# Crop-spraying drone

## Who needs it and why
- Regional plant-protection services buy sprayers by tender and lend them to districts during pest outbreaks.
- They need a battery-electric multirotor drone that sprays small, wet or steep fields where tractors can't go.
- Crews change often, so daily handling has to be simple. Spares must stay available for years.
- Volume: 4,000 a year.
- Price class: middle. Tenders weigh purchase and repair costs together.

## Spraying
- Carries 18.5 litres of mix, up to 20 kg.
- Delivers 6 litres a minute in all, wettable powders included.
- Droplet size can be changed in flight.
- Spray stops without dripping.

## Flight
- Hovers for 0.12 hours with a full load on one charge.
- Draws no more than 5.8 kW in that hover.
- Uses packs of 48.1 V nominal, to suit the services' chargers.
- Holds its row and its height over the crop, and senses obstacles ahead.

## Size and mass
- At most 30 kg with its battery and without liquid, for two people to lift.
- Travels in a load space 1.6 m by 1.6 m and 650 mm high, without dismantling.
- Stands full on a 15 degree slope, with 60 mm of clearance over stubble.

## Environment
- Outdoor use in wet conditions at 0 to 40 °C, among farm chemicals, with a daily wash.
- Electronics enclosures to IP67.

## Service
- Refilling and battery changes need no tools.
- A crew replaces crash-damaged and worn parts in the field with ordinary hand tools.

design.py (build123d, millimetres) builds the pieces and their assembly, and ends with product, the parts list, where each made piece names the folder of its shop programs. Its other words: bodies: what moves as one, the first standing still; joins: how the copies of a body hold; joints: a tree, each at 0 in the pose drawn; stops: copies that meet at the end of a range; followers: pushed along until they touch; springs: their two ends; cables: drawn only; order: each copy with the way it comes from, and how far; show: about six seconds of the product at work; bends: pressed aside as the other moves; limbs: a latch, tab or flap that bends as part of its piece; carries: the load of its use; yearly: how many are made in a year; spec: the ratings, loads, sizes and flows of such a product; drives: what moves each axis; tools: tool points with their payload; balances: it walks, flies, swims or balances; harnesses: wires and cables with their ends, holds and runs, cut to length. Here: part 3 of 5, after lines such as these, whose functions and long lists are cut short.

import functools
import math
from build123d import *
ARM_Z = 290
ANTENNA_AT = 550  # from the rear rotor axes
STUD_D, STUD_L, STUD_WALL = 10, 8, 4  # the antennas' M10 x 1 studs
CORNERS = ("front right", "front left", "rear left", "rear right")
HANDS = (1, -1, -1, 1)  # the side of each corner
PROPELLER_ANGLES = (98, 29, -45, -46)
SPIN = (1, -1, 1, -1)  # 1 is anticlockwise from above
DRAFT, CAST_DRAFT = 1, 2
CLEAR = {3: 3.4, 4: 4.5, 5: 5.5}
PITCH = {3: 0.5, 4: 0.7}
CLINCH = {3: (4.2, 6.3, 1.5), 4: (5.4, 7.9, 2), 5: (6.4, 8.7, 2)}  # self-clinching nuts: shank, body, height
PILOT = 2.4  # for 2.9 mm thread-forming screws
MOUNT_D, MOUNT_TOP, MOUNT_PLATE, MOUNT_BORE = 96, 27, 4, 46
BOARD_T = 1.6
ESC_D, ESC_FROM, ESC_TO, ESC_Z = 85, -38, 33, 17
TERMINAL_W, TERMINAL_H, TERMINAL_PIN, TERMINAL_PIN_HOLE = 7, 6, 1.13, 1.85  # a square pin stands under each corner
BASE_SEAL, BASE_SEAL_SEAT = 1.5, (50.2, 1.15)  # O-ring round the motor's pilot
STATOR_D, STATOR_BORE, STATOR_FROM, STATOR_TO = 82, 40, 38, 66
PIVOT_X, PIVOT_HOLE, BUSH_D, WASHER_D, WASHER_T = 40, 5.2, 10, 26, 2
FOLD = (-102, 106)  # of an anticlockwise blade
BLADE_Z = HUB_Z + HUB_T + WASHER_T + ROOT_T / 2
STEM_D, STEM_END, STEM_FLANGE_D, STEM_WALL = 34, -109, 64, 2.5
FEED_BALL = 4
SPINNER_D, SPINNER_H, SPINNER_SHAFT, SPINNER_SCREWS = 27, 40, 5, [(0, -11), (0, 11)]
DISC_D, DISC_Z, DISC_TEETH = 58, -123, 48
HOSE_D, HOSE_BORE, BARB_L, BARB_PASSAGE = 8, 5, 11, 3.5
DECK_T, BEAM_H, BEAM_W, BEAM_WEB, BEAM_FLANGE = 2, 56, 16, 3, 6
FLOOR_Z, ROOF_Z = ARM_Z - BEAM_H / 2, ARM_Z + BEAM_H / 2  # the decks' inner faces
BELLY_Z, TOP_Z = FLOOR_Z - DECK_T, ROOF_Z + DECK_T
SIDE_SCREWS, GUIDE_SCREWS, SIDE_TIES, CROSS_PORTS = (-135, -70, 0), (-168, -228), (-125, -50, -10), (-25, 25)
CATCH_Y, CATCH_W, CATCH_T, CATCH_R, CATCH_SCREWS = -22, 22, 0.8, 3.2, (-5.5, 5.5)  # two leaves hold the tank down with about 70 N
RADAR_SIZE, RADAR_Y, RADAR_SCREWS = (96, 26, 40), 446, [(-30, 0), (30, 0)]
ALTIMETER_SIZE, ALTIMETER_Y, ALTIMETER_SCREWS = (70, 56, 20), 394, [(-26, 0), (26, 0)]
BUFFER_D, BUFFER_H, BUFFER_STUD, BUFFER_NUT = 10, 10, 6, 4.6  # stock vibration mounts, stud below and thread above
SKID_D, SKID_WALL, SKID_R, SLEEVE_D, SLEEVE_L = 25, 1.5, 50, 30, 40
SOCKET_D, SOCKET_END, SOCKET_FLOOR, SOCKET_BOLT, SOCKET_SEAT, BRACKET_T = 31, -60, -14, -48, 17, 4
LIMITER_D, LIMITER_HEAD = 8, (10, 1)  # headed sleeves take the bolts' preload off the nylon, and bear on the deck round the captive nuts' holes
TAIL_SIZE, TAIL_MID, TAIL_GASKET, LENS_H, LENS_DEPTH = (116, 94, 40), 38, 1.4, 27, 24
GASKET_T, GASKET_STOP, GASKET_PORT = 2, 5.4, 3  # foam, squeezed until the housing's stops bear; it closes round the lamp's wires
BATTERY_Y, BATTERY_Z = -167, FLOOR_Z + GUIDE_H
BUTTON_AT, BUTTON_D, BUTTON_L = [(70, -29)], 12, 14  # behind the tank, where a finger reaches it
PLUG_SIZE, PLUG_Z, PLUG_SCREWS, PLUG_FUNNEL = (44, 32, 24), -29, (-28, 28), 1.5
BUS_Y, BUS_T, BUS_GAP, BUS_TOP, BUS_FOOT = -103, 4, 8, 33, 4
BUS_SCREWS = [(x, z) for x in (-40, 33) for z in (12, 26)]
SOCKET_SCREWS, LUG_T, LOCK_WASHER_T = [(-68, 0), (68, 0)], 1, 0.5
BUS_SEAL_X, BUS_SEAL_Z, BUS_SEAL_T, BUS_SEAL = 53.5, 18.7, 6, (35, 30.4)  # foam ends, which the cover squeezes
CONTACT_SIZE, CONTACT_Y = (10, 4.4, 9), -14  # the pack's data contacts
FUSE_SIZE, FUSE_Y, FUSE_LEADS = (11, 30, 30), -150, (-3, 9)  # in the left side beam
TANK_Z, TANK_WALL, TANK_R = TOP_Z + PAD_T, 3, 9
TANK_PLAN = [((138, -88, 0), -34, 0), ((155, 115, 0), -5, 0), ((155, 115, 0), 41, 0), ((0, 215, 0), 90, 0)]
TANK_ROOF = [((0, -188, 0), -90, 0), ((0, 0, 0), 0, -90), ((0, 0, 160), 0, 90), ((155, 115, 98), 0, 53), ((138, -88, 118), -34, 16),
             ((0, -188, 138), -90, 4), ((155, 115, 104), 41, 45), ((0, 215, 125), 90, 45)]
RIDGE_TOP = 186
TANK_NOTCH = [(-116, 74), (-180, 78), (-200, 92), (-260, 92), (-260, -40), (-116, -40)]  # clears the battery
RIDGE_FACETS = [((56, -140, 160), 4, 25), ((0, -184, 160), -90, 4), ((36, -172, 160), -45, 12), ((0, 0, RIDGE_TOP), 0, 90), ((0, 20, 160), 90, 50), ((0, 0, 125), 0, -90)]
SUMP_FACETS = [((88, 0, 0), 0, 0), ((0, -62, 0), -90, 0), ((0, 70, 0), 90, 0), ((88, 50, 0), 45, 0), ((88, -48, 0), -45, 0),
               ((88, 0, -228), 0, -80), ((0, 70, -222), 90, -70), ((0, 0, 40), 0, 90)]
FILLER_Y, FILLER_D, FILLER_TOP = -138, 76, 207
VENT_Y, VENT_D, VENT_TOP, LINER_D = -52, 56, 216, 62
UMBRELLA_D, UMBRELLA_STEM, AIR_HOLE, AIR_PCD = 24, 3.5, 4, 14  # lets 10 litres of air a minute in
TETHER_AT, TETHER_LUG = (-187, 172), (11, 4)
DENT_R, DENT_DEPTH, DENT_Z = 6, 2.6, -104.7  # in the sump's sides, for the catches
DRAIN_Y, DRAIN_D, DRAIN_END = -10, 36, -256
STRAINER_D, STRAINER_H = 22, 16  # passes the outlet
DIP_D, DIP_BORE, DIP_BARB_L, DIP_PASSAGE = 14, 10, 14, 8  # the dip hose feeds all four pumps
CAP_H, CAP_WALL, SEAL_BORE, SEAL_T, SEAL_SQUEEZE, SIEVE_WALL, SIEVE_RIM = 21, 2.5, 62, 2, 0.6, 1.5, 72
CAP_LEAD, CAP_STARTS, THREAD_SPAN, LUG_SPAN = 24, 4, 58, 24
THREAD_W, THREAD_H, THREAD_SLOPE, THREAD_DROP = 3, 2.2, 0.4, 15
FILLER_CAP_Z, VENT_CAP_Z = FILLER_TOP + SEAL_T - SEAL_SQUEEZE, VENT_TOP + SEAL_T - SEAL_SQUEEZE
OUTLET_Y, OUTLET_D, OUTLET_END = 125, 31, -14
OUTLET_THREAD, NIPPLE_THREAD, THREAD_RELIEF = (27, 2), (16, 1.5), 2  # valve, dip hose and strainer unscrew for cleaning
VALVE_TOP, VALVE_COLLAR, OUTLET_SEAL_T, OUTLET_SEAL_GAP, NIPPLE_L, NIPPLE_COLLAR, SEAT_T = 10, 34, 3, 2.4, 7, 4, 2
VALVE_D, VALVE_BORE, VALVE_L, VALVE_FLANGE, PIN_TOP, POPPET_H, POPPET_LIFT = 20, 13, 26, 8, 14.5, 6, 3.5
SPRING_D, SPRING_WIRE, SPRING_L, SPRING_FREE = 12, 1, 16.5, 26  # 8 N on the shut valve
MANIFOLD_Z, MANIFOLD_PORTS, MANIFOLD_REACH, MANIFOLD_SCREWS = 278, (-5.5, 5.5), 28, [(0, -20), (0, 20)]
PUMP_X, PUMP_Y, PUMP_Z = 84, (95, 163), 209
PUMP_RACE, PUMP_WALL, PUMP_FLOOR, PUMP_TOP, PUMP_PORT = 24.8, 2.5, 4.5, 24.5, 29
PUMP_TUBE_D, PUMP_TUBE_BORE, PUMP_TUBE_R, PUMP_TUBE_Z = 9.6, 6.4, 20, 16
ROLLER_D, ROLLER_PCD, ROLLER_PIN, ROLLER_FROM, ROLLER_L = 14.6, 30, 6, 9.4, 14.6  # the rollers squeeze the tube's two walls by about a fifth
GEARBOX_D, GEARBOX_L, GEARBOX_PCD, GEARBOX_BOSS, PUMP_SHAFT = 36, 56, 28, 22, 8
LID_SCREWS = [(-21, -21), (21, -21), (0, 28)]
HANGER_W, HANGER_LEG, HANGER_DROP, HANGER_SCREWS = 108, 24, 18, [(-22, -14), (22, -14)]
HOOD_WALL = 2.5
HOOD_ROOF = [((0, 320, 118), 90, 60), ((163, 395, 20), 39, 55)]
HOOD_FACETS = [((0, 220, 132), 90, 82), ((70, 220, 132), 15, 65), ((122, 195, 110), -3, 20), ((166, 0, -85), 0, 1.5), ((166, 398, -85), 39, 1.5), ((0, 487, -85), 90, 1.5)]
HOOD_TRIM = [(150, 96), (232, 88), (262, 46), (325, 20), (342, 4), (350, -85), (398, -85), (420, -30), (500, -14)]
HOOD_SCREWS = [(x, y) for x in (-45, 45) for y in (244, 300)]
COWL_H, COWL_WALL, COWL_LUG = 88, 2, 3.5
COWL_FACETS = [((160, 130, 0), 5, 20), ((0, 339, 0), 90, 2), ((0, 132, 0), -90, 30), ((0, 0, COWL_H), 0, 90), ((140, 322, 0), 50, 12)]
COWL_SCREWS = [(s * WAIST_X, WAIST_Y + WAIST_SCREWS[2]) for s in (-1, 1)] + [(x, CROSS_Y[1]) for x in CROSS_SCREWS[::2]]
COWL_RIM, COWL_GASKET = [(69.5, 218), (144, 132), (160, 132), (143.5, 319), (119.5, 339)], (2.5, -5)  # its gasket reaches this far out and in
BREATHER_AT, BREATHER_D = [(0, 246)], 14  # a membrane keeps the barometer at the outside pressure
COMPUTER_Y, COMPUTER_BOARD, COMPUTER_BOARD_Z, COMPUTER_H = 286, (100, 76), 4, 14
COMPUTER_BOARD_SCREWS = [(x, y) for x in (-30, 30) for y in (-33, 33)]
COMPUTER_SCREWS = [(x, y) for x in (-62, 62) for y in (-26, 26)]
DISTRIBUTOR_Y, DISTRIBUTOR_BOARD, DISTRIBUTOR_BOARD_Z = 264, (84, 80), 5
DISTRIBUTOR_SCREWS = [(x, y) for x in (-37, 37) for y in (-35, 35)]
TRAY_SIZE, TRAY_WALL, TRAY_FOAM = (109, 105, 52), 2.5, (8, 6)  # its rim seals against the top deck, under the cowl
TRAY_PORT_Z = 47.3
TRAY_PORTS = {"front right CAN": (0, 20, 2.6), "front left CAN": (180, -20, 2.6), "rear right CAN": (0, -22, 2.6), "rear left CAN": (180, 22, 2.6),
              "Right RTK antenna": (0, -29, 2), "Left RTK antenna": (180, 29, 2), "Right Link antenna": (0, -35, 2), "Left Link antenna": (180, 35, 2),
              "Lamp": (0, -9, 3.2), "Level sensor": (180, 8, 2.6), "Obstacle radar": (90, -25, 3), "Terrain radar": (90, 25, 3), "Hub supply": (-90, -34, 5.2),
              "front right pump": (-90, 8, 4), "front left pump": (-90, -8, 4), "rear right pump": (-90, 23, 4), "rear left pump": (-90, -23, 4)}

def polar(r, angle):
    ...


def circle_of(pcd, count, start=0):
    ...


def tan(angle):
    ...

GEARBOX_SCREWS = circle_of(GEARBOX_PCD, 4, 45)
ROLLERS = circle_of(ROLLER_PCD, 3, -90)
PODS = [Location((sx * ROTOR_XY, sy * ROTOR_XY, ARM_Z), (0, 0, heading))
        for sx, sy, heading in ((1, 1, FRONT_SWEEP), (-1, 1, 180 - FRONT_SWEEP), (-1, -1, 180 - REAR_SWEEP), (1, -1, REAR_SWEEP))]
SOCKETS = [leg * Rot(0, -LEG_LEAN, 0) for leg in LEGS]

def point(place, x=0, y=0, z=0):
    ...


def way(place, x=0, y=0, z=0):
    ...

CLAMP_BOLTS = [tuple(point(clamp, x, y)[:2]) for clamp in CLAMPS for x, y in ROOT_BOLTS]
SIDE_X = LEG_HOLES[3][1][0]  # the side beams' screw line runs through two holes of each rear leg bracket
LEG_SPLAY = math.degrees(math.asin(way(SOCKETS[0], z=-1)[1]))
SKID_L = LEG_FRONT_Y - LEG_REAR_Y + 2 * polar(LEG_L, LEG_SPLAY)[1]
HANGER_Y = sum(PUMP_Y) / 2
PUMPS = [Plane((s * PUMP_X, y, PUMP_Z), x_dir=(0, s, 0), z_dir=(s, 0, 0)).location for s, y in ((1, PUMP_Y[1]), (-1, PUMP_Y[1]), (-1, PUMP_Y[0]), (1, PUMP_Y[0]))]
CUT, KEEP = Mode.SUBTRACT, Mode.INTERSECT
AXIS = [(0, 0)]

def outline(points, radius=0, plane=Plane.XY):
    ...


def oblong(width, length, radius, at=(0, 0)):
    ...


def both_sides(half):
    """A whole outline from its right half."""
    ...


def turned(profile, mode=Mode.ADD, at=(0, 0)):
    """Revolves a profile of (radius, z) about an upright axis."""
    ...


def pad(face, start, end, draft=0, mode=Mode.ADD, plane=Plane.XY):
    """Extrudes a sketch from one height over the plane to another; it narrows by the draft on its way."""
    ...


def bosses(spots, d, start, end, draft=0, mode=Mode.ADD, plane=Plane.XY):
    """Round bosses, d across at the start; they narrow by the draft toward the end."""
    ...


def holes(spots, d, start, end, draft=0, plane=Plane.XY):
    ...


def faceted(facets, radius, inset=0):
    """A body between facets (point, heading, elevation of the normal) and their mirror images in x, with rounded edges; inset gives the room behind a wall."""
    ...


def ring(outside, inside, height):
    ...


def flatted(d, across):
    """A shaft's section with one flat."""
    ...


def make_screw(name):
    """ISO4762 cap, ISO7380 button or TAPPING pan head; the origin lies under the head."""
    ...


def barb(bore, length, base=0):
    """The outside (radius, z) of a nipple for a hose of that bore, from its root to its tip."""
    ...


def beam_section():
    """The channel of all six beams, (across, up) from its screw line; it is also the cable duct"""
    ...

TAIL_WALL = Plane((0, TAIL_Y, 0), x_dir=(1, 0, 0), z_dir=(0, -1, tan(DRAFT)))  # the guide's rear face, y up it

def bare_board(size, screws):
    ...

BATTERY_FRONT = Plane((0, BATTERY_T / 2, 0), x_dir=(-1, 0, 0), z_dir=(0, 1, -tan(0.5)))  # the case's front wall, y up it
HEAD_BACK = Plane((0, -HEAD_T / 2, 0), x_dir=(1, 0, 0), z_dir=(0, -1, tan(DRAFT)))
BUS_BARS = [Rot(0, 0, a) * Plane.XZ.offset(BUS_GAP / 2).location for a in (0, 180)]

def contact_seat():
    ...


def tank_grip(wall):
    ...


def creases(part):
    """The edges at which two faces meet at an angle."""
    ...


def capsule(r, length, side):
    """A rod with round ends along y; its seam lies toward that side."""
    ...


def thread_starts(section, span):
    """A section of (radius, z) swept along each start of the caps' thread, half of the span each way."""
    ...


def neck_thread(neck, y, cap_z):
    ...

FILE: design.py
@functools.cache
def tank_body(wall=0):
    """The tank's skin, or the room behind its wall, which is open at the three necks."""
    with BuildSketch() as notch:
        add(outline(TANK_NOTCH, 10))
        if wall:
            offset(amount=wall)
    with BuildPart() as body:
        add(faceted(TANK_PLAN + TANK_ROOF, TANK_R, wall))
        pad(notch.sketch.face(), -200, 200, mode=CUT, plane=Plane.YZ)
        fillet(creases(body.part), 7 - wall)
        for bulge in (faceted(SUMP_FACETS, TANK_R, wall), faceted(RIDGE_FACETS, TANK_R, wall), tank_grip(wall)):
            add(bulge)
            fillet(creases(body.part), 4 + wall)
        for y, d, root, end in ((FILLER_Y, FILLER_D, RIDGE_TOP, FILLER_TOP), (VENT_Y, VENT_D, RIDGE_TOP, VENT_TOP), (OUTLET_Y, OUTLET_D, 0, OUTLET_END)):
            bosses([(0, y)], d - 2 * wall, root - math.copysign(20, end - root), end)
        fillet([e for e in creases(body.part) if OUTLET_END + 1 < e.center().Z < FILLER_TOP - 1], 1.5 + wall)
        add([Pos(s * (SUMP_FACETS[0][0][0] + DENT_R - DENT_DEPTH), CATCH_Y, DENT_Z) * capsule(DENT_R + wall, CATCH_W + 4, s) for s in (-1, 1)], mode=CUT)
        fillet([e for e in creases(body.part) if abs(e.center().Z - DENT_Z) < 2 * DENT_R], 4 - wall)
        bosses([(0, DRAIN_Y)], DRAIN_D - wall, DRAIN_END + wall, -226, -35)
        if not wall:
            for s in (-1, 1):  # a pinched lug for the cap's tether
                bosses([TETHER_AT], TETHER_LUG[0], 0, s * TETHER_LUG[1] / 2, 5, plane=Plane.YZ)
            add(neck_thread(FILLER_D, FILLER_Y, FILLER_CAP_Z) + neck_thread(VENT_D, VENT_Y, VENT_CAP_Z))
    return body.part


@functools.cache
def make_tank():
    with BuildPart() as tank:
        add(tank_body())
        add(tank_body(TANK_WALL), mode=CUT)
        holes([(0, FILLER_Y)], SIEVE_RIM + 0.4, FILLER_TOP - SIEVE_WALL, FILLER_TOP)
        holes([(0, OUTLET_Y)], OUTLET_THREAD[0], OUTLET_END, OUTLET_END + VALVE_TOP + 3)
        holes([TETHER_AT], 3, -TETHER_LUG[1], TETHER_LUG[1], plane=Plane.YZ)
    return tank.part


def cap_windows(neck, over=0):
    """The mould reaches the tops of the thread lugs through these"""
    inner, outer, half = neck / 2 - 0.6, neck / 2 + THREAD_H + 1 + over, LUG_SPAN / 2 + 1 + over / 5
    with BuildSketch() as sector:
        Circle(outer)
        Circle(inner, mode=CUT)
        Polygon((0, 0), polar(neck, 90 - half), polar(neck, 90 + half), align=None, mode=KEEP)
    with BuildPart() as windows:
        with PolarLocations(0, CAP_STARTS, 45):
            pad(sector.sketch.face(), CAP_WALL, CAP_WALL - CAP_H, 0.55)
    return windows.part


def tank_cap(neck, ribs):
    """The inside of its top lies at z = 0; four lugs run under the neck's four thread starts."""
    r, bore, flank = neck / 2, neck / 2 + THREAD_H + 0.3, -THREAD_DROP - THREAD_W / 2
    with BuildPart() as cap:
        turned([(0, 0), (bore, 0), (bore + 0.2, CAP_WALL - CAP_H), (bore + 3, CAP_WALL - CAP_H), (bore + 2.7, CAP_WALL - 1.5), (bore + 1.5, CAP_WALL), (0, CAP_WALL)])
        with PolarLocations(bore + 3, ribs, 45 + 180 / ribs):
            pad(oblong(3, 5, 0), CAP_WALL - CAP_H, 0, DRAFT)
        add(cap_windows(neck), mode=CUT)
        add(thread_starts([(r + 0.5, flank + 0.5 * THREAD_SLOPE), (r + 3.4, flank + 3.4 * THREAD_SLOPE), (r + 3.4, -CAP_H), (r + 0.35, -CAP_H)], LUG_SPAN))
        split(bisect_by=Plane.XY.offset(CAP_WALL - CAP_H))
    return cap.part


def make_filler_cap():
    with BuildPart() as cap:
        add(tank_cap(FILLER_D, 12))
        bosses(AXIS, 5, CAP_WALL, CAP_WALL + 2)  # for the tether
        add(Pos(0, 0, -SEAL_T) * ring(SEAL_BORE + 1, SEAL_BORE - 2, SEAL_T))  # the seal is stretched over it
    return cap.part


def make_vent_cap():
    with BuildPart() as cap:
        add(tank_cap(VENT_D, 8))
        holes(circle_of(VENT_D - 14, 8), 3, 0, CAP_WALL)
        holes(circle_of(AIR_PCD, 6), AIR_HOLE, 0, CAP_WALL)
        holes(AXIS, UMBRELLA_STEM, 0, CAP_WALL)
    return cap.part


def make_cap_seal():
    return ring(FILLER_D + 0.4, SEAL_BORE, SEAL_T)


def make_vent_membrane():
    """It lets the vapour of a warm tank out"""
    return ring(LINER_D, UMBRELLA_D + 6, SEAL_T)


def make_umbrella_valve():
    """Its skirt lies under the cap's air holes at z = 0, and the pumps' suction lifts it"""
    r, stem = UMBRELLA_D / 2, UMBRELLA_STEM / 2
    with BuildPart() as valve:
        turned([(0, -2), (3, -2), (r, -0.5), (r, 0.1), (r - 1, 0.1), (stem, -0.6), (stem, CAP_WALL), (stem + 0.7, CAP_WALL), (stem - 0.5, CAP_WALL + 2.5), (0, CAP_WALL + 2.5)])
    return valve.part


def make_filler_sieve():
    """Its rim is sunk in the filler neck, so that the cap seals on the neck itself"""
    r = FILLER_D / 2 - TANK_WALL - 1
    with BuildPart() as sieve:
        turned([(0, -50), (r - 3, -50), (r, 0), (SIEVE_RIM / 2, 0), (SIEVE_RIM / 2, SIEVE_WALL), (r - SIEVE_WALL, SIEVE_WALL), (r - 3 - SIEVE_WALL, SIEVE_WALL - 50), (0, SIEVE_WALL - 50)])
        with PolarLocations(20, 24):
            pad(oblong(18, 1.2, 0), -50, SIEVE_WALL - 50, mode=CUT)
    return sieve.part


def make_foot_strainer():
    """Its weight keeps the dip hose's end in the sump's well"""
    r, bore = STRAINER_D / 2, DIP_PASSAGE / 2
    with BuildPart() as strainer:
        turned([(0, 0), (r, 0), (r, 13), *barb(DIP_BORE, DIP_BARB_L, STRAINER_H), (bore, STRAINER_H + DIP_BARB_L), (bore, STRAINER_H - 1), (r - 1, 12), (r - 1, 3), (0, 3)])
        with PolarLocations(r, 20):
            pad(oblong(4, 1, 0), 3.5, 11.5, mode=CUT)
    return strainer.part


def valve_profiles():
    """Outside and bore, from the top; the groove takes a 16.5 x 2 O-ring."""
    r, end, thread, socket, collar = VALVE_D / 2, -VALVE_L, OUTLET_THREAD[0] / 2, NIPPLE_THREAD[0] / 2, VALVE_COLLAR / 2
    relief, floor = THREAD_RELIEF - OUTLET_SEAL_GAP, VALVE_TOP - NIPPLE_L - 3
    return ([(thread - 1.2, VALVE_TOP), (thread, VALVE_TOP - 0.7), (thread, relief), (thread - 1.4, relief), (thread - 1.4, -OUTLET_SEAL_GAP), (collar, -OUTLET_SEAL_GAP), (collar, -VALVE_FLANGE),
             (r - 0.2, -VALVE_FLANGE), (r - 0.2, end + 7), (r - 1.6, end + 7), (r - 1.6, end + 4), (r - 0.2, end + 4), (r - 0.2, end + 1.5), (r - 1, end)],
            [(socket, VALVE_TOP), (socket, floor), (socket - 0.75, floor), (socket - 0.75, floor - 3), (VALVE_BORE / 2, floor - 4), (VALVE_BORE / 2, end + 1.5), (4.5, end + 1.5), (4.5, end)])


def make_valve_body():
    """Screwed into the outlet by its collar; its poppet shuts when the tank is lifted"""
    outside, bore = valve_profiles()
    with BuildPart() as body:
        turned(outside + bore[::-1])
    return body.part


def nipple_profile():
    """From the thread's end; its collar lies on the valve at z = 0."""
    thread = NIPPLE_THREAD[0] / 2
    return [(thread - 1, -NIPPLE_L), (thread, 1 - NIPPLE_L), (thread, -THREAD_RELIEF), (thread - 1.1, -THREAD_RELIEF), (thread - 1.1, 0), (10, 0), (10, NIPPLE_COLLAR), *barb(DIP_BORE, DIP_BARB_L, NIPPLE_COLLAR)]


def make_valve_nipple():
    """Screwed into the valve, it seats the spring and takes the dip hose"""
    with BuildPart() as nipple:
        turned([(DIP_PASSAGE / 2, -NIPPLE_L), *nipple_profile(), (DIP_PASSAGE / 2, NIPPLE_COLLAR + DIP_BARB_L)])
    return nipple.part


def make_valve_spring():
    return ring(SPRING_D, SPRING_D - 2 * SPRING_WIRE, SPRING_L)


def make_valve_poppet():
    """A cone with four fins that guide it and carry the spring"""
    with BuildPart() as poppet:
        turned([(0, 0), (3.5, 0), (5, 1.5), (4.9, 2.5), (0, 2.5)])
        with PolarLocations(0, 2, 0, 180):
            pad(oblong(VALVE_BORE - 0.4, 1.6, 0.5), 1.5, POPPET_H, DRAFT)
    return poppet.part


def make_manifold(cast=False):
    """Its pin lifts the valve's poppet, and four nipples feed the pumps; it floats on two rubber mounts, so that the decks alone locate the tank. z = 0 at the nipples"""
    foot, ports, r = FLOOR_Z + BUFFER_H - MANIFOLD_Z, [(y, 0) for y in MANIFOLD_PORTS], VALVE_D / 2
    with BuildPart() as nipple:
        turned([(0, 0), (3, 0), (3, MANIFOLD_REACH - BARB_L), *barb(HOSE_BORE, BARB_L, MANIFOLD_REACH - BARB_L), (0, MANIFOLD_REACH)])
    with BuildPart() as manifold:
        turned([(0, foot), (r + 2.8, foot), (r + 3, 0), (r + 2.7, 25), (0, 25)])
        for s in (-1, 1):
            add([Pos(0, port, 0) * Rot(0, 90 * s, 0) * nipple.part for port in MANIFOLD_PORTS])
        pad(oblong(8, 2 * MANIFOLD_SCREWS[1][1], 0), 0, -3, DRAFT)
        bosses(MANIFOLD_SCREWS, BUFFER_D, 0, foot, DRAFT)
        turned([(1.8, -3.5), (r - 0.3, -3.5), (r - 0.06, 7), (r + 0.06, 20), (r + 1.5, 25), (0, 25), (0, PIN_TOP), (1.4, PIN_TOP)], CUT)
        holes(MANIFOLD_SCREWS, CLEAR[4] + 0.1, foot, 0, 0.55)
        if not cast:
            holes(ports, BARB_PASSAGE, -MANIFOLD_REACH, MANIFOLD_REACH, plane=Plane.YZ)
    return manifold.part


# Pumps

def hanger_holes():
    """Holes in the upright leg, by diameter."""
    middles = [y - HANGER_Y for y in PUMP_Y]
    return {GEARBOX_BOSS - 2: [(x, 0) for x in middles], CLEAR[3]: [(x + a, b) for x in middles for a, b in GEARBOX_SCREWS]}


def make_pump_hanger():
    """An angle under the deck that carries two pumps"""
    top = BELLY_Z - PUMP_Z
    with BuildPart() as hanger:
        pad(oblong(200, 200, 2 * DECK_T, (top - 100, DECK_T - 100)), -HANGER_W / 2, HANGER_W / 2, plane=Plane.YZ)
        pad(oblong(200, 200, DECK_T, (top - DECK_T - 100, -100)), -HANGER_W / 2, HANGER_W / 2, mode=CUT, plane=Plane.YZ)
        split(bisect_by=Plane.XY.offset(DECK_T - HANGER_LEG))
        split(bisect_by=Plane.ZX.offset(-HANGER_DROP))
        for d, spots in hanger_holes().items():
            holes(spots, d, 0, DECK_T)
        holes(HANGER_SCREWS, CLINCH[4][0], -top, DECK_T - top, plane=Plane.XZ)
    return hanger.part


def pump_outline(r, top):
    with BuildSketch() as sketch:
        with BuildLine():
            ThreePointArc((-r, 0), (0, -r), (r, 0))
            Polyline((r, 0), (r, top), (-r, top), (-r, 0))
        make_face()
    return sketch.sketch.face()


def make_pump_housing():
    with BuildPart() as housing:
        pad(pump_outline(PUMP_RACE + PUMP_WALL + 0.4, PUMP_PORT), DECK_T, PUMP_TOP, DRAFT)
        pad(pump_outline(PUMP_RACE + 0.1, PUMP_PORT - PUMP_WALL), PUMP_TOP, PUMP_FLOOR, 0.5, CUT)
        bosses(LID_SCREWS, 7, DECK_T, PUMP_TOP, DRAFT)
        holes(LID_SCREWS, PILOT + 0.1, PUMP_TOP, PUMP_FLOOR + 1, 0.55)
        for s in (-1, 1):
            pad(oblong(PUMP_TUBE_D + 0.4, 8, 0, (s * PUMP_TUBE_R, PUMP_PORT - 1)), PUMP_TOP, PUMP_TUBE_Z - PUMP_TUBE_D / 2, DRAFT, CUT)
        holes(AXIS, GEARBOX_BOSS - 2, DECK_T, PUMP_FLOOR)
        holes(GEARBOX_SCREWS, CLEAR[3], DECK_T, PUMP_FLOOR)
    return housing.part


def make_pump_lid():
    with BuildPart() as lid:
        pad(pump_outline(PUMP_RACE + PUMP_WALL, PUMP_PORT - 0.4), PUMP_TOP, PUMP_TOP + PUMP_WALL, DRAFT)
        bosses(LID_SCREWS, 8, PUMP_TOP, PUMP_TOP + PUMP_WALL, DRAFT)
        for s in (-1, 1):  # tongues keep the tube in its notches
            pad(oblong(PUMP_TUBE_D - 1, 2, 0, (s * PUMP_TUBE_R, PUMP_PORT - 1.6)), PUMP_TOP, PUMP_TUBE_Z + PUMP_TUBE_D / 2, DRAFT)
        holes(LID_SCREWS, CLEAR[3], PUMP_TOP, PUMP_TOP + PUMP_WALL)
    return lid.part


def make_roller_carrier():
    base, top = ROLLER_FROM - 0.2, PUMP_TOP - 0.3
    with BuildPart() as rotor:
        bosses(AXIS, ROLLER_PCD + 10, base, base - 2.5, DRAFT)
        bosses(AXIS, 13.5, base, top, DRAFT)
        bosses(ROLLERS, ROLLER_PIN - 0.2, base, top, 0.5)
        holes(ROLLERS, 2.4, base - 2.5, base + 6, 0.5)
        pad(flatted(PUMP_SHAFT - 0.04, PUMP_SHAFT - 1.02), base - 2.5, base + 3, mode=CUT)
        pad(flatted(PUMP_SHAFT + 0.25, PUMP_SHAFT - 0.75), top, base + 3, 0.55, CUT)
    return rotor.part


def make_pump_roller():
    r, pin, mid = ROLLER_D / 2, ROLLER_PIN / 2, ROLLER_L / 2
    with BuildPart() as roller:
        turned([(pin + 0.07, 0), (r - 0.07, 0), (r, mid), (r - 0.07, ROLLER_L), (pin + 0.07, ROLLER_L), (pin, mid)])
        turned([(pin + 0.9, ROLLER_L), (pin + 1.2, ROLLER_L - 0.8), (r - 1.2, ROLLER_L - 0.8), (r - 0.9, ROLLER_L)], CUT)  # sinks the gate
    return roller.part


def make_pump_tube():
    r = PUMP_TUBE_R
    with BuildPart() as tube:
        with BuildLine() as path:
            Line((-r, PUMP_PORT), (-r, 0))
            ThreePointArc((-r, 0), (0, -r), (r, 0))
            Line((r, 0), (r, PUMP_PORT))
        with BuildSketch(Plane((-r, PUMP_PORT, 0), z_dir=(0, -1, 0))):
            Circle(PUMP_TUBE_D / 2)
            Circle(PUMP_TUBE_BORE / 2, mode=CUT)
        sweep(path=path.wire())
    return tube.part


def make_hose_connector():
    bore = BARB_PASSAGE / 2
    with BuildPart() as connector:
        turned([(bore, -10), *((r, -z) for r, z in reversed(barb(PUMP_TUBE_BORE, 10))), (6, 0), (6, 2), *barb(HOSE_BORE, BARB_L - 2, 2), (bore, BARB_L)])
    return connector.part


def make_pump_motor():
    with BuildPart() as motor:
        bosses(AXIS, GEARBOX_D, -GEARBOX_L, 0)
        bosses(AXIS, GEARBOX_BOSS - 2.2, 0, 3)
        holes(AXIS, PUMP_SHAFT + 0.05, -20, 3)
        holes(GEARBOX_SCREWS, 3, -7, 0)
    return motor.part


def make_pump_shaft():
    with BuildPart() as shaft:
        bosses(AXIS, PUMP_SHAFT, -19.9, ROLLER_FROM - 2.7)
        pad(flatted(PUMP_SHAFT, PUMP_SHAFT - 1), ROLLER_FROM - 2.7, 20)
    return shaft.part


# Nose

def tank_clearance(gap, lean):
    """The room that hood and cowl leave round the tank's front."""
    facets = [((x + polar(gap, heading)[0], y + polar(gap, heading)[1], 0), heading, -lean) for (x, y, _), heading, _ in TANK_PLAN[2:]]
    return faceted([*facets, ((0, 0, 0), -90, 0), ((0, 0, 200), 0, 90), ((0, 0, -50), 0, -90)], TANK_R + gap)


@functools.cache
def hood_body(wall=0):
    return faceted([*HOOD_ROOF, *HOOD_FACETS, ((0, 160, 0), -90, 0), ((0, 0, -120), 0, -90)], 10, wall)


def make_hood():
    with BuildPart() as wells:
        bosses(HOOD_SCREWS, 10, COWL_H, 140, -DRAFT)
        add(hood_body(HOOD_WALL / 2), mode=KEEP)
    with BuildPart() as hood:
        add(hood_body())
        add(hood_body(HOOD_WALL), mode=CUT)
        pad(outline([*HOOD_TRIM, (500, -130), (150, -130)]), -200, 200, mode=CUT, plane=Plane.YZ)
        add(tank_clearance(4, 0), mode=CUT)
        add(wells.part)
        holes(HOOD_SCREWS, 6.2, COWL_H + HOOD_WALL, 140, -DRAFT)
        holes(HOOD_SCREWS, CLEAR[3], COWL_H, COWL_H + HOOD_WALL)
    return hood.part


@functools.cache
def cowl_body(wall=0):
    roof = [((x, y, z - 12), heading, elevation) for (x, y, z), heading, elevation in HOOD_ROOF[1:]]
    with BuildPart() as body:
        add(faceted([*COWL_FACETS, *roof, ((0, 0, -20), 0, -90)], 6, wall))
        add(tank_clearance(3 + wall, DRAFT), mode=CUT)
        split(bisect_by=Plane.XY)
    return body.part


def cowl_rim(out):
    with BuildSketch() as rim:
        add(outline(both_sides(COWL_RIM)))
        offset(amount=out, kind=Kind.INTERSECTION)
    return rim.sketch.face()


def make_cowl_gasket():
    with BuildPart() as gasket:
        pad(cowl_rim(COWL_GASKET[0]), 0, GASKET_T)
        pad(cowl_rim(COWL_GASKET[1]), 0, GASKET_T, mode=CUT)
    return gasket.part


def make_breather():
    with BuildPart() as patch:
        bosses(AXIS, BREATHER_D, 0, 0.3)
    return patch.part


def make_avionics_cowl():
    """With the hub's tray under the hatch it makes one sealed room; its lugs stand on the deck, and its rim on the gasket."""
    with BuildPart() as cowl:
        add(cowl_body())
        for x, y in COWL_SCREWS:
            pad(oblong(18, 18, 5, (x * 0.985, y - 2 * (y > 300))), 0, COWL_LUG, DRAFT)
        add(cowl_body(COWL_WALL), mode=CUT)
        pad(cowl_rim(COWL_GASKET[0] + 0.3), 0, TAIL_GASKET, mode=CUT)
        holes(COWL_SCREWS, CLEAR[4], 0, COWL_LUG)
        holes(BREATHER_AT, 5, COWL_H - COWL_WALL, COWL_H)
        bosses(HOOD_SCREWS, 6.4, COWL_H - 1, COWL_H - 10, DRAFT)
        holes(HOOD_SCREWS, PILOT, COWL_H - 8.5, COWL_H)
    return cowl.part


def make_computer_case(cast=False):
    """A finned lid over the flight computer's board, with a window over each row of sockets; on its gel mounts it swings at half of the rotors' speed"""
    (w, length), under = COMPUTER_BOARD, COMPUTER_H - 2.5
    with BuildPart() as case:
        pad(oblong(w + 8, length + 8, 6), 0, COMPUTER_H, CAST_DRAFT)
        for x, y in COMPUTER_SCREWS:
            pad(oblong(18, 11, 4, (x * 0.94, y)), 0, 3, 3)
        pad(oblong(w + 3, length + 3, 4), 0, under, 3, CUT)
        with GridLocations(7, 0, 8, 1):
            pad(oblong(2.6, length, 0), COMPUTER_H, COMPUTER_H + 12, CAST_DRAFT)
        for s in (-1, 1):
            pad(oblong(12, 62, 3, (s * 43, 0)), under, COMPUTER_H, 4, CUT)
        bosses(COMPUTER_BOARD_SCREWS, 7, under, COMPUTER_BOARD_Z + BOARD_T, 3)
        holes(COMPUTER_SCREWS, CLEAR[3], 3, 0, -3)
        if not cast:
            holes(COMPUTER_BOARD_SCREWS, 3, COMPUTER_BOARD_Z, COMPUTER_H)
    return case.part


def make_flight_computer():
    return bare_board(COMPUTER_BOARD, COMPUTER_BOARD_SCREWS)


def tray_body(wall=0):
    w, length, h = TRAY_SIZE
    with BuildPart() as body:
        pad(oblong(w - 2 * wall, length - 2 * wall, 8 - wall), h, wall, DRAFT)
    return body.part


def tray_port(name):
    """The middle of a notch in the tray's rim; x points out."""
    heading, along, _ = TRAY_PORTS[name]
    return Rot(0, 0, heading) * Pos((TRAY_SIZE[heading % 180 != 0] - TRAY_WALL) / 2, along, TRAY_PORT_Z)


def tray_notch(name):
    width = TRAY_PORTS[name][2]
    with BuildPart() as notch:
        pad(oblong(2 * TRAY_WALL, width + 0.25, 0), TRAY_SIZE[2] - TRAY_PORT_Z, -width / 2, DRAFT, plane=Plane(tray_port(name)))
    return notch.part


def make_hub_tray():
    with BuildPart() as tray:
        add(tray_body())
        add(tray_body(TRAY_WALL), mode=CUT)
        add([tray_notch(name) for name in TRAY_PORTS], mode=CUT)
        bosses(DISTRIBUTOR_SCREWS, 7, TRAY_WALL, DISTRIBUTOR_BOARD_Z, DRAFT)
        holes(DISTRIBUTOR_SCREWS, CLEAR[3], 0, DISTRIBUTOR_BOARD_Z)
    return tray.part


def tray_gasket_edges():
    """(width, length, corner radius) outside and inside."""
    return [(TRAY_SIZE[0] - TRAY_WALL + out, TRAY_SIZE[1] - TRAY_WALL + out, 7 + out / 2) for out in (TRAY_FOAM[0], -TRAY_FOAM[0])]


def make_tray_gasket():
    outside, inside = tray_gasket_edges()
    with BuildPart() as gasket:
        pad(oblong(*outside), 0, TRAY_FOAM[1])
        pad(oblong(*inside), 0, TRAY_FOAM[1], mode=CUT)
    return gasket.part


def make_cable_hub():
    return bare_board(DISTRIBUTOR_BOARD, DISTRIBUTOR_SCREWS)


# Places

SCREWS = {"Saddle screw": "ISO4762 M4x20", "Motor screw": "ISO4762 M4x10", "Bearing cover screw": "ISO7380 M3x8", "Motor cover screw": "ISO7380 M3x6",
          "Shell screw": "ISO7380 M3x6", "Controller screw": "ISO7380 M3x8", "Belly screw": "ISO7380 M3x12", "Bumper screw": "ISO7380 M3x16",
          "Stem screw": "TAPPING 2.9x9.5", "Collar screw": "ISO7380 M3x10", "Disc screw": "ISO4762 M3x8", "Propeller screw": "ISO4762 M4x35",
          "Pivot bolt": "ISO7380 M5x30", "Antenna screw": "TAPPING 2.9x19", "Root bolt": "ISO4762 M5x70", "Bracket bolt": "ISO4762 M5x75",
          "Beam screw": "ISO7380 M4x8", "Nose screw": "ISO7380 M4x10",
          "Leg screw": "ISO7380 M5x14", "Bracket screw": "ISO7380 M5x10", "Frame bolt": "ISO7380 M5x14", "Skid bolt": "ISO7380 M4x40", "Guide screw": "ISO4762 M4x10",
          "Tail screw": "TAPPING 2.9x13", "Lamp screw": "TAPPING 2.9x9.5", "Battery bolt": "ISO7380 M3x8", "Socket screw": "ISO7380 M4x8",
          "Terminal screw": "ISO7380 M4x8", "Manifold screw": "ISO7380 M4x10", "Hanger screw": "ISO7380 M4x6", "Gearbox screw": "ISO7380 M3x10",
          "Lid screw": "TAPPING 2.9x9.5", "Radar screw": "ISO7380 M4x8", "Sensor screw": "ISO7380 M3x8", "Hub screw": "ISO7380 M3x10",
          "Board screw": "ISO7380 M3x8", "Case screw": "ISO7380 M3x6", "Cowl screw": "ISO7380 M4x12", "Hood screw": "TAPPING 2.9x9.5",
          "Lug screw": "ISO7380 M4x6", "Key screw": "ISO7380 M5x12", "Catch screw": "ISO7380 M4x8", "Fuse screw": "ISO7380 M4x12", "Bus cover screw": "TAPPING 2.9x9.5"}
FLIP = Rot(180, 0, 0)
HOME = Location()
ROTORS = [Location(pod.position, (0, 0, angle)) for pod, angle in zip(PODS, PROPELLER_ANGLES)]
PIVOTS = [rotor * Rot(0, 0, turn) * Pos(PIVOT_X, 0, 0) for rotor in ROTORS for turn in (0, 180)]
POSTS = [pod * Pos(-ANTENNA_AT, 0, 0) for pod in PODS[2:]]
TANK = Pos(0, 0, TANK_Z)
VALVE = TANK * Pos(0, OUTLET_Y, OUTLET_END)
POPPET = Pos(0, OUTLET_Y, MANIFOLD_Z + PIN_TOP)
STRAINER = TANK * Pos(0, DRAIN_Y, DRAIN_END + TANK_WALL + 0.05)
BATTERY = Pos(0, BATTERY_Y, BATTERY_Z)
PLUG = BATTERY * BATTERY_FRONT.location * Pos(0, PLUG_Z, 0)
LATCH = BATTERY * HEAD_BACK.location
BUS = Pos(0, BUS_Y, FLOOR_Z)
BUS_SEALS = [BUS * Plane.YZ.offset(x).location * Pos(0, BUS_SEAL_Z) for x in (BUS_SEAL_X, -BUS_SEAL_X - BUS_SEAL_T)]
FEED_SCREWS = (BUS_SCREWS[1], BUS_SCREWS[3])  # on each bar, this one also takes the hub's lug

BUS_LUGS = [BUS * bar * Pos(*spot, BUS_T + LUG_T * (1 + (spot == feed))) for bar, feed in zip(BUS_BARS, FEED_SCREWS) for spot in BUS_SCREWS]
CONTACT = BUS * Pos(0, CONTACT_Y, contact_seat())
FUSE = Pos(BEAM_WEB - SIDE_X - beam_section()[1][0], FUSE_Y, ARM_Z)
FUSE_EYE = FUSE * Plane.YZ.location * Pos(SIDE_TIES[0] - FUSE_Y, -10)
CONTROLLERS = [pod * Pos(0, 0, ESC_Z) * FLIP for pod in PODS]
TAIL = Pos(0, 0, FLOOR_Z) * TAIL_WALL.location * Pos(0, TAIL_MID, TAIL_GASKET)
COMPUTER = Pos(0, COMPUTER_Y, TOP_Z + BUFFER_H)
COMPUTER_FEET = [Pos(x, COMPUTER_Y + y, TOP_Z) for x, y in COMPUTER_SCREWS]
MANIFOLD_FEET = [Pos(x, OUTLET_Y + y, FLOOR_Z) for x, y in MANIFOLD_SCREWS]
DISTRIBUTOR = Pos(0, DISTRIBUTOR_Y, FLOOR_Z)
NOSE_Z = BELLY_Z - DECK_T
BRACKET_Z = BELLY_Z - BRACKET_T
LIMITER_Z = BRACKET_Z - LIMITER_HEAD[1]
SLEEVE_X = SKID_L / 2 - SKID_R * tan(45 + LEG_SPLAY / 2)
SKID_BOLTS = [socket * Pos(0, 0, SOCKET_BOLT) * Rot(90, 0, 0) for socket in SOCKETS]
BRACKET_BOLTS = CLAMP_BOLTS[2:4] + CLAMP_BOLTS[6:8]  # these also hold the front leg brackets, and go in from below
PLAIN_BOLTS = [spot for spot in CLAMP_BOLTS if spot not in BRACKET_BOLTS]


def upright(places, spots, z):
    return [place * Pos(x, y, z) for place in places for x, y in spots]


def inverted(places, spots, z):
    return [place * FLIP for place in upright(places, spots, z)]


def copies(piece, places):
    return [place * piece for place in places]


def screws(name, places):
    return copies(make_screw(SCREWS[name]), places)


# Pieces, joints and order of assembly

ALLOY, SHEET, DIE_CAST, NYLON, SHELL, ACETAL = "aluminium 6061-T6", "aluminium 5052-H32", "aluminium A380", "PA6-GF30", "ASA", "acetal (POM)"
BLACK, RED, WHITE, BLACK_PAINT, ANODISED = "#1d1e21 plastic", "#c8101e plastic", "#efece2 plastic", "#1c1d20 paint", "#1c1d20 anodised"
MADE = {"Bottom deck": (ALLOY, ANODISED), "Top deck": (ALLOY, ANODISED), "Right side beam": (ALLOY, ANODISED), "Left side beam": (ALLOY, ANODISED),
        "Crossbeam": (ALLOY, ANODISED), "Root clamp": (DIE_CAST, BLACK_PAINT), "Arm grommet": ("rubber EPDM", "black rubber"),
        "Tank pad": ("rubber EPDM", "black rubber"), "Phase grommet": ("rubber EPDM", "black rubber"), "Leg bracket": (NYLON, BLACK),
        "Skid": (ALLOY, ANODISED), "Skid sleeve": ("rubber EPDM", "black rubber"), "Front arm": (ALLOY, ANODISED), "Rear arm": (ALLOY, ANODISED),
        "Motor mount": (DIE_CAST, "aluminium"), "Saddle cap": (DIE_CAST, "aluminium"), "Upper pod shell": (SHELL, RED), "Lower pod shell": (SHELL, RED),
        "Pod bumper": ("PA6", BLACK), "Speed controller": ("FR4", "green"), "Motor base": (DIE_CAST, "aluminium"), "Bearing spacer": (ALLOY, "aluminium"),
        "Bearing cover": (DIE_CAST, "aluminium"), "Motor shaft": ("stainless steel 420", "stainless steel"), "Motor bell": (DIE_CAST, "#c8101e paint"),
        "Motor cover": (SHELL, RED), "Hub plate": ("aluminium 7075-T6", ANODISED), "Pivot bush": ("stainless steel 303", "stainless steel"),
        "CCW propeller blade": (NYLON, "#66686c plastic"), "CW propeller blade": (NYLON, "#66686c plastic"), "Atomizer stem": (NYLON, BLACK),
        "Feed collar": (ACETAL, BLACK), "Atomizer disc": (ACETAL, BLACK), "Antenna post": (SHELL, BLACK), "Antenna saddle": (SHELL, BLACK),
        "Battery guide": (NYLON, BLACK), "Tail gasket": ("foam", "black rubber"), "Tail housing": (SHELL, "#23272d plastic"), "Status lens": ("PC", "#dfe3dc plastic"),
        "Lamp board": ("FR4", "green"), "Battery case": ("PC-ABS V0", "#131416 plastic"), "Battery head": ("PC-ABS V0", "#7d8b99 plastic"), "Battery handle": (NYLON, BLACK),
        "Battery latch": (ACETAL, BLACK), "Battery shoe": ("rubber EPDM", "black rubber"), "Head guard": ("rubber EPDM", "black rubber"),
        "Power socket": ("PA6-GF30 V0", BLACK), "Bus bar": ("copper", "silver"), "Tank": ("HDPE", WHITE), "Filler sieve": ("PP", WHITE),
        "Cap seal": ("foam", WHITE), "Filler cap": ("PP", WHITE), "Vent cap": ("PP", WHITE), "Valve body": ("HDPE", WHITE), "Valve nipple": ("HDPE", WHITE),
        "Valve spring": ("stainless steel 304", "stainless steel"), "Manifold": ("PP", BLACK), "Pump hanger": (SHEET, ANODISED), "Pump housing": (NYLON, BLACK),
        "Roller carrier": (NYLON, BLACK), "Pump roller": (ACETAL, WHITE), "Valve poppet": ("PP", WHITE), "Pump lid": (NYLON, BLACK),
        "Hub tray": ("PC-ABS V0", BLACK), "Cable hub": ("FR4", "green"), "Computer case": (DIE_CAST, "aluminium"), "Flight computer": ("FR4", "green"),
        "Nose frame": (SHEET, ANODISED), "Avionics cowl": (SHELL, BLACK), "Hood": (SHELL, RED), "Waist beam": (ALLOY, ANODISED),
        "Tank catch": ("stainless spring steel 301", "stainless steel"), "Arm cuff": ("rubber EPDM", "black rubber"), "Inner spacer": (ALLOY, "aluminium"),
        "Controller seal": ("silicone", "black rubber"), "Controller lid": ("PA6-GF30 V0", BLACK), "Bus cover": ("PA6-GF30 V0", BLACK),
        **dict.fromkeys(("Right bus seal", "Left bus seal", "Plug gasket", "Tray gasket", "Cowl gasket"), ("foam", "black rubber"))}
UP, DOWN = [0, 0, 1], [0, 0, -1]
LOCKS = {**{f"{name} screw": " with thread lock" for name in ("Beam", "Nose", "Hanger", "Radar", "Saddle", "Motor", "Bearing cover", "Propeller", "Disc", "Collar", "Gearbox", "Case", "Key", "Catch")},
         **{f"{name} screw": " with nylon locking patch" for name in ("Leg", "Bracket", "Motor cover", "Shell", "Belly", "Bumper", "Controller", "Guide", "Socket", "Terminal", "Sensor", "Hub", "Board", "Cowl", "Lug", "Manifold")},
         "Battery bolt": " with nylon locking patch"}
ARMS = ("Front arm-1", "Front arm-2", "Rear arm-1", "Rear arm-2")
BLADES = [f"{hand} propeller blade-{first + n}" for first in (1, 3) for hand in ("CCW", "CW") for n in (0, 1)]


def bought(name, material, finish, grams, **more):
    return {"bought": name, "material": material, "finish": finish, "grams": grams, **more}


def threads(spots, d, pitch, start, end, male=False):
    return [{"male": male, "d": d, "pitch": pitch, "from": [x, y, start], "to": [x, y, end]} for x, y in spots]


def pieces():
    motor = "frameless brushless outrunner motor 8228, 80 KV, 48 V, 3400 W, 24 slots and 28 poles"
    spinner = "sealed brushless atomizer motor 27 mm with driver, 48 V, 50 W, 16000 rpm"
    gear_motor = "brushless planetary gear motor 36 mm with Hall sensors and driver, speed, pulse and direction leads, 48 V, 14:1, 600 rpm, 0.6 N m"
    listed = {name: {"folder": name.lower().replace(" ", "_"), "material": material, "finish": finish} for name, (material, finish) in MADE.items()}
    listed["Tank catch"]["flexible"] = True
    listed["Tank"]["threads"] = threads([(0, OUTLET_Y)], *OUTLET_THREAD, OUTLET_END, OUTLET_END + VALVE_TOP + 3)
    listed["Valve body"]["threads"] = threads(AXIS, *OUTLET_THREAD, VALVE_TOP, THREAD_RELIEF - OUTLET_SEAL_GAP, True) + threads(AXIS, *NIPPLE_THREAD, VALVE_TOP, VALVE_TOP - NIPPLE_L - 3)
    listed["Valve nipple"]["threads"] = threads(AXIS, *NIPPLE_THREAD, -NIPPLE_L, -THREAD_RELIEF, True)
    for name, d, kind, material in (("Gel mount", 3, "silicone gel vibration mount 10 x 10 M3, stud and thread, 0.5 N/mm", "silicone"),
                                    ("Buffer", 4, "rubber buffer mount 10 x 10 M4, stud and thread, 38 N/mm", "rubber EPDM")):
        listed |= {f"{name} stud": bought(kind, "stainless steel", "stainless steel", 1, threads=threads(AXIS, d, PITCH[d], 0, -BUFFER_STUD, True)),
                   f"{name} body": bought(kind, material, "black rubber", 0.6),
                   f"{name} top": bought(kind, "stainless steel", "stainless steel", 1, threads=threads(AXIS, d, PITCH[d], BUFFER_H, BUFFER_H - BUFFER_NUT))}
    return listed | {name: {"bought": size + LOCKS.get(name, ""), "finish": "stainless steel"} for name, size in SCREWS.items()} | {
        **{name: {"bought": f"ISO10511 M{d}", "finish": "stainless steel"} for name, d in (("Root nut", 5), ("Frame nut", 5), ("Pivot nut", 5), ("Skid nut", 4), ("Fuse nut", 4))},
        "Bearing outer ring": {"bought": "BEARING 6002"}, "Bearing inner ring": {"bought": "BEARING 6002"},
        "Sealing ball": {"bought": f"BALL {FEED_BALL}", "finish": "stainless steel"},
        "Valve O-ring": {"bought": "ORING 16.5x2", "material": "rubber FKM"},
        "Base O-ring": {"bought": f"ORING {MOUNT_BORE}x{BASE_SEAL}", "material": "rubber FKM"},
        "Terminal washer": {"bought": "DIN137 M4", "finish": "stainless steel"},
        "Outlet washer": bought("flat sealing washer FKM 27 x 34 x 3", "rubber FKM", "black rubber", 1.8),
        "Valve seat": bought("flat sealing washer FKM 8 x 13.2 x 2", "rubber FKM", "black rubber", 0.3),
        "Umbrella valve": bought("umbrella check valve 24 mm, FKM, opens at 3 mbar, for a 3.5 mm hole", "rubber FKM", "black rubber", 0.8),
        "Breather": bought("adhesive vent patch 14 mm, membrane on a polyester carrier, IP67", "PET", WHITE, 0.1),
        "Lid grommet": bought("rubber grommet for a 6 mm hole, 6 x 3, 2 mm panel", "rubber", "black rubber", 0.5),
        "Battery nut": bought("flanged heat-set insert M3, 4 x 2.4, flange 6 x 1", "brass", "brass", 0.3, threads=threads(AXIS, 3, 0.5, -2.4, 1)),
        "Battery button": bought("piezo push button 12 mm without moving parts, M12x1, IP68, with seal and leads", "aluminium", ANODISED, 6, threads=threads(AXIS, BUTTON_D, 1, 0, -BUTTON_L, True)),
        "Button nut": bought("thin panel nut M12x1, hexagon 15, 3 thick, brass", "brass", "nickel", 2.1, threads=threads(AXIS, BUTTON_D, 1, 0, 3)),
        "Data contact": bought("sealed spring-pin connector, 2 poles, with leads", "PA6 and copper", BLACK, 1),
        "Fuse holder": bought("sealed in-line holder with leads and a mini blade fuse 7.5 A, 58 V, IP67", "PA6 and copper", BLACK, 14),
        "Board terminal": bought("solder-in screw terminal M4, 7 x 7 x 6, 50 A", "brass", "nickel", 1.9, threads=threads(AXIS, 4, 0.7, TERMINAL_H, 0)),
        "Eye strap": bought("stainless eye strap, 4 mm bow, holes 32 apart", "stainless steel", "stainless steel", 5),
        "Disc spring": bought("disc spring DIN 2093 C, 20 x 10.2 x 0.5, 254 N", "stainless spring steel 301", "stainless steel", 0.91, flexible=True),
        "Circlip": bought("shaft circlip DIN 471 15 x 1, groove 14.3 x 1.1", "spring steel", "blackened steel", 0.7, flexible=True),
        "Grommet": bought("rubber grommet for a 25 mm hole, 25 x 19, 2 mm panel", "rubber", "black rubber", 2.99),
        "Small clinch nut": {"bought": "CLINCH M3", "finish": "stainless steel"}, "Clinch nut": {"bought": "CLINCH M4", "finish": "stainless steel"},
        "Bracket nut": bought("self-clinching nut M5 for a 6.4 mm hole, body 8.7 x 2", "stainless steel", "stainless steel", 0.7, threads=threads(AXIS, 5, 0.8, -0.9, 2)),
        "Antenna nut": bought("thin panel nut M10x1, hexagon 14, 3 thick, brass", "brass", "nickel", 2.51, threads=threads(AXIS, STUD_D, 1, 0, 3)),
        "Compression limiter": bought("headed knurled compression limiter for M5, 8 x 4, head 10 x 1", "stainless steel", "stainless steel", 1.3),
        "Wave washer": bought("wave washer for a 32 mm bearing, 31.4 x 26.5, free height 2.5, 80 N at 1 mm", "stainless spring steel 301", "stainless steel", 0.6),
        "Hub spacer": bought("aluminium round spacer M4 x 15, plain, outside 8", "aluminium", ANODISED, 1.5),
        "Friction washer": bought("acetal thrust washer 10.2 x 26 x 2", ACETAL, BLACK, 1.3),
        "Thermal pad": bought("thermal pad 9 x 39 x 1.3, 6 W/mK", "silicone", "grey plastic", 1.4),
        "Vent liner": bought("vented cap liner 62 mm with PTFE membrane", "foam", WHITE, 1),
        "Pump tube": bought("peristaltic pump hose 9.6 x 6.4", "silicone", "#d9c9a0 plastic", 6, tube=PUMP_TUBE_D),
        "Foot strainer": bought("suction foot strainer 22 mm with 10 mm hose barb", "stainless steel 304", "stainless steel", 20),
        "Hose connector": bought("reducing hose connector 6.4 x 5", "PP", WHITE, 1),
        "Motor stator": bought(motor, "electrical steel and copper", "copper", 690),
        "Magnet rotor": bought(motor, "steel and NdFeB", "steel", 280),
        "Atomizer motor": bought(spinner, "stainless steel", "stainless steel", 70, threads=threads(SPINNER_SCREWS, 3, 0.5, 0, 7)),
        "Atomizer shaft": bought(spinner, "stainless steel", "stainless steel", 7, threads=threads(AXIS, 3, 0.5, DISC_Z - STEM_END - STEM_WALL, DISC_Z - STEM_END - STEM_WALL + 8)),
        "Pump motor": bought(gear_motor, "steel and zinc", BLACK_PAINT, 220, threads=threads(GEARBOX_SCREWS, 3, 0.5, 0, -7)),
        "Pump shaft": bought(gear_motor, "steel C45", "steel", 15),
        "RTK antenna": bought("helical RTK GNSS antenna 28 x 63, M10 stud and lead", "ASA", BLACK, 25, threads=threads(AXIS, STUD_D, 1, 0, -STUD_L, True)),
        "Link antenna": bought("915 MHz stub antenna 19 x 73, M10 stud and lead", "ASA", BLACK, 16, threads=threads(AXIS, STUD_D, 1, 0, -STUD_L, True)),
        "Obstacle radar": bought("24 GHz obstacle radar, CAN, 12 V 2 W, IP67", "PBT", BLACK, 120, threads=threads(RADAR_SCREWS, 4, 0.7, 0, 8)),
        "Terrain radar": bought("24 GHz radar altimeter, CAN, 12 V 2 W, IP67", "PBT", BLACK, 90, threads=threads(ALTIMETER_SCREWS, 4, 0.7, 0, 8)),
        "Level sensor": bought("contactless capacitive level sensor, 12 V, IP67", "ABS", BLACK, 18),
        "Battery cells": bought("lithium polymer battery 13S, 48.1 V 18 Ah, 865 Wh, with protection board, switch with pre-charge, data port, fuse and thermistor", "lithium polymer cells", "aluminium", 5700),
        "Battery plug": bought("two-pole blade battery connector, 200 A, floating contacts, two data pads, sealed flange", "PA6 and copper", BLACK, 70)}


def each(name, k, count=1):
    """The copies of a piece that belong to unit k, counted from 0."""
    return [f"{name}-{k * count + n + 1}" for n in range(count)]


def one(name, k):
    return each(name, k)[0]


def bodies():
    turning = {"Motor shaft": 1, "Circlip": 1, "Magnet rotor": 1, "Motor bell": 1, "Motor cover": 1, "Motor cover screw": 2, "Bearing inner ring": 2, "Inner spacer": 1, "Hub plate": 2,
               "Hub spacer": 4, "Propeller screw": 4, "Pivot bush": 2, "Friction washer": 4, "Disc spring": 2, "Pivot bolt": 2, "Pivot nut": 2}
    listed = {"frame": ["Bottom deck-1"]}
    for k, corner in enumerate(CORNERS):
        listed[f"{corner} rotor"] = [copy for name, count in turning.items() for copy in each(name, k, count)]
        listed |= {f"{corner} blade {n + 1}": [BLADES[2 * k + n]] for n in (0, 1)}
        listed[f"{corner} atomizer"] = [one(name, k) for name in ("Atomizer shaft", "Atomizer disc", "Disc screw")]
        listed[f"{corner} pump"] = [one("Pump shaft", k), one("Roller carrier", k), *each("Pump roller", k, 3)]  # each greased roller also turns on its own pin
    return listed | {
        "tank": [one(name, 0) for name in ("Tank", "Foot strainer", "Filler sieve", "Valve body", "Valve nipple", "Valve spring", "Valve O-ring", "Valve seat", "Outlet washer")], "poppet": ["Valve poppet-1"],
        "filler cap": ["Filler cap-1", "Cap seal-1"], "vent cap": ["Vent cap-1", "Vent liner-1", "Umbrella valve-1"],
        "battery": [*(f"Battery {name}-1" for name in ("case", "cells", "head", "handle", "latch", "plug", "button")), "Button nut-1", *each("Battery shoe", 0, 2), *each("Head guard", 0, 2),
                    *each("Battery bolt", 0, 10), *each("Battery nut", 0, 10)]}


def joins():
    listed = [["Valve seat-1", "Valve body-1", "press"], ["Umbrella valve-1", "Vent cap-1", "snap"], ["Cap seal-1", "Filler cap-1", "press"], ["Vent liner-1", "Vent cap-1", "press"],
              ["Filler sieve-1", "Tank-1", "rests"], ["Foot strainer-1", "Tank-1", "rests"],
              ["Battery head-1", "Battery case-1", "weld"], ["Battery cells-1", "Battery case-1", "glue"], ["Status lens-1", "Tail housing-1", "glue"],
              ["Data contact-1", "Power socket-1", "glue"], ["Plug gasket-1", "Bus cover-1", "glue"], ["Tray gasket-1", "Top deck-1", "glue"], ["Cowl gasket-1", "Top deck-1", "glue"],
              ["Breather-1", "Avionics cowl-1", "glue"]]
    listed += [[nut, "Battery case-1" if n < 2 else "Battery head-1", "press"] for n, nut in enumerate(each("Battery nut", 0, 10))]
    listed += [[nut, "Bottom deck-1" if n < 6 else "Top deck-1", "press"] for n, nut in enumerate(each("Small clinch nut", 0, 10))]
    listed += [[nut, "Bottom deck-1", "press"] for nut in each("Bracket nut", 0, 8)]
    listed += [[nut, sheet, "press"] for n, sheet in enumerate(("Bottom deck-1", "Bottom deck-1", "Pump hanger-1", "Pump hanger-2")) for nut in each("Clinch nut", n, 2)]
    for k in range(2):
        listed += [[one("Battery shoe", k), "Battery case-1", "glue"], [one("Head guard", k), "Battery head-1", "glue"], ["Power socket-1", one("Bus bar", k), "overmould"],
                   [one("Antenna post", k), ARMS[2 + k], "clamp"], [one("Antenna saddle", k), ARMS[2 + k], "clamp"],
                   [one("Grommet", k), "Bottom deck-1", "snap"], [one("Arm cuff", k), ARMS[2 + k], "glue"], *([sleeve, one("Skid", k), "glue"] for sleeve in each("Skid sleeve", k, 2))]
    for k in range(4):
        listed += [[one(a, k), one(b, k), how] for a, b, how in (("Motor shaft", "Motor bell", "press"), ("Magnet rotor", "Motor bell", "glue"), ("Motor stator", "Motor base", "glue"),
                                                                  ("Circlip", "Motor shaft", "snap"), ("Sealing ball", "Feed collar", "press"), ("Lid grommet", "Controller lid", "snap"))]
        listed += [[one("Roller carrier", k), one("Pump shaft", k), "press"],  # a push fit: the flat drives it and the lid keeps it on
                   [one("Thermal pad", k), one("Motor mount", k), "glue"],  # it clings by its own tack until the board presses it
                   [one("Arm grommet", k), ARMS[k], "press"], [one("Tank pad", k), "Top deck-1", "glue"],
                   [one("Leg bracket", k), one("Skid", HANDS[k] < 0), "glue"],  # epoxy fills the socket's draft round the leg
                   *([block, one("Speed controller", k), "solder"] for block in each("Board terminal", k, 5)),
                   [one("Phase grommet", k), one("Motor mount", k), "press"], *([limiter, one("Leg bracket", k), "press"] for limiter in each("Compression limiter", k, 4)),
                   *([inner, one("Motor shaft", k), "press"] for inner in each("Bearing inner ring", k, 2)),
                   *([connector, one("Pump tube", k), "press"] for connector in each("Hose connector", k, 2))]
    return listed


def hinge(name, on, place, **more):
    return {"name": name, "type": "hinge", "on": on, "moves": name, "at": point(place), "axis": way(place, z=1), **more}


def joints():
    listed = []
    for k, corner in enumerate(CORNERS):
        listed += [hinge(f"{corner} rotor", "frame", PODS[k] * Pos(0, 0, (STATOR_FROM + STATOR_TO) / 2)),
                   hinge(f"{corner} atomizer", "frame", PODS[k] * Pos(0, 0, STEM_END)), hinge(f"{corner} pump", "frame", PUMPS[k])]
        listed += [hinge(f"{corner} blade {n + 1}", f"{corner} rotor", PIVOTS[2 * k + n] * Pos(0, 0, BLADE_Z), range=sorted(SPIN[k] * a for a in FOLD),
                         holds_by=[each("Friction washer", 2 * k + n, 2)[0], BLADES[2 * k + n]]) for n in (0, 1)]
    return listed + [
        {"name": "tank", "type": "slide", "on": "frame", "moves": "tank", "at": point(TANK), "axis": UP, "range": [0, 340], "loose": True, "holds_by": ["Tank catch-1", "Tank-1"]},
        {"name": "tank valve", "type": "slide", "on": "tank", "moves": "poppet", "at": point(POPPET), "axis": UP, "range": [-POPPET_LIFT, 0]},
        *({"name": cap, "type": "screw", "on": "tank", "moves": cap, "at": point(TANK, 0, y, z - THREAD_DROP), "axis": UP, "pitch": CAP_LEAD, "range": [0, 270], "comes_out": True}
          for cap, y, z in (("filler cap", FILLER_Y, FILLER_CAP_Z), ("vent cap", VENT_Y, VENT_CAP_Z))),
        {"name": "battery", "type": "slide", "on": "frame", "moves": "battery", "at": point(BATTERY), "axis": UP, "range": [0, 290], "comes_out": True,
         "after": {"latch": 4, "tank": 340}, "holds_by": "hand"}]  # a hand carries it on its way; once seated, the latch keeps it down


def drives():
    kinds = (("rotor", "Motor stator", "Magnet rotor", 6, 11, 2900), ("atomizer", "Atomizer motor", "Atomizer shaft", 0.03, 0.05, 16000), ("pump", "Pump motor", "Pump shaft", 0.6, 0.8, 600))
    return [{"joint": f"{corner} {kind}", "by": [one(fixed, k), one(moving, k)], "rated": rated, "peak": peak, "speed": 6 * rpm}
            for kind, fixed, moving, rated, peak, rpm in kinds for k, corner in enumerate(CORNERS)]


def show():
    def running(kind, turns, hands=(1, 1, 1, 1)):
        return {f"{corner} {kind}": 360 * turns * hand for corner, hand in zip(CORNERS, hands)}
    folded = {f"{corner} blade {n}": angle for corner in CORNERS for n, angle in ((1, 90), (2, -90))}
    return [{"move": {name: angle * 0.7 for name, angle in folded.items()}, "seconds": 0.7}, {"move": dict.fromkeys(folded, 0), "seconds": 0.7},
            {"move": running("rotor", 1, SPIN), "seconds": 1.2},
            {"move": running("rotor", 7, SPIN) | running("atomizer", -10) | running("pump", 3, HANDS), "seconds": 3.6, "steady": True}]


def put(names, source=None, travel=0, **more):
    return {"put": [names] if isinstance(names, str) else names, **({"from": source, "travel": travel} if source else {}), **more}


def group(name, *steps):
    return {"group": name, "steps": list(steps)}


def arm_steps(k):
    """Builds one motor and one arm aside."""
    corner, (lower, upper) = CORNERS[k], zip(each("Bearing outer ring", k, 2), each("Bearing inner ring", k, 2))
    antennas = [group(f"{corner} post", put(one("Antenna post", k - 2)), put(one("RTK antenna", k - 2), UP, 40), put(one("Antenna nut", k - 2), DOWN, 40)),
                group(f"{corner} stub", put(one("Antenna saddle", k - 2)), put(one("Link antenna", k - 2), DOWN, 15), put(one("Antenna nut", k), UP, 40)),
                put(f"@{corner} post", UP, 30), put(f"@{corner} stub", DOWN, 30), put(each("Antenna screw", k - 2, 4), DOWN, 30),
                put(one("Arm cuff", k - 2), way(PODS[k], x=-1), 170)] if k > 1 else []
    return [group(f"{corner} bell", put(one("Motor bell", k)), put(one("Magnet rotor", k), DOWN, 45), put(one("Motor shaft", k), UP, 75),
                  put(one("Motor cover", k), UP, 25), put(each("Motor cover screw", k, 2), UP, 20)),
            group(f"{corner} motor", put(one("Motor base", k)), put(list(upper), DOWN, 50), put([one("Bearing spacer", k), one("Inner spacer", k)], DOWN, 40), put(list(lower), DOWN, 20),
                  put(one("Motor stator", k), UP, 40), put(f"@{corner} bell", UP, 50), put(one("Circlip", k), DOWN, 10), put(one("Wave washer", k), DOWN, 10),
                  put(one("Bearing cover", k), DOWN, 10), put(each("Bearing cover screw", k, 3), DOWN, 15), put(one("Base O-ring", k), DOWN, 10)),
            group(f"{corner} controller", put(one("Speed controller", k)), put(each("Board terminal", k, 5), DOWN, 10)),
            group(f"{corner} arm", put(ARMS[k]), put(one("Arm grommet", k), way(PODS[k], x=-1), 12),
                  put(one("Motor mount", k), UP, 30), put(one("Saddle cap", k), DOWN, 30), put(each("Saddle screw", k, 4), DOWN, 35), put(one("Phase grommet", k), UP, 10),
                  put(one("Upper pod shell", k), UP, 35), put(each("Shell screw", k, 4), UP, 12), put(f"@{corner} motor", UP, 20), put(each("Motor screw", k, 4), DOWN, 40),
                  put(one("Thermal pad", k), DOWN, 25), put(f"@{corner} controller", DOWN, 45), put(each("Controller screw", k, 4), DOWN, 30), *antennas)]
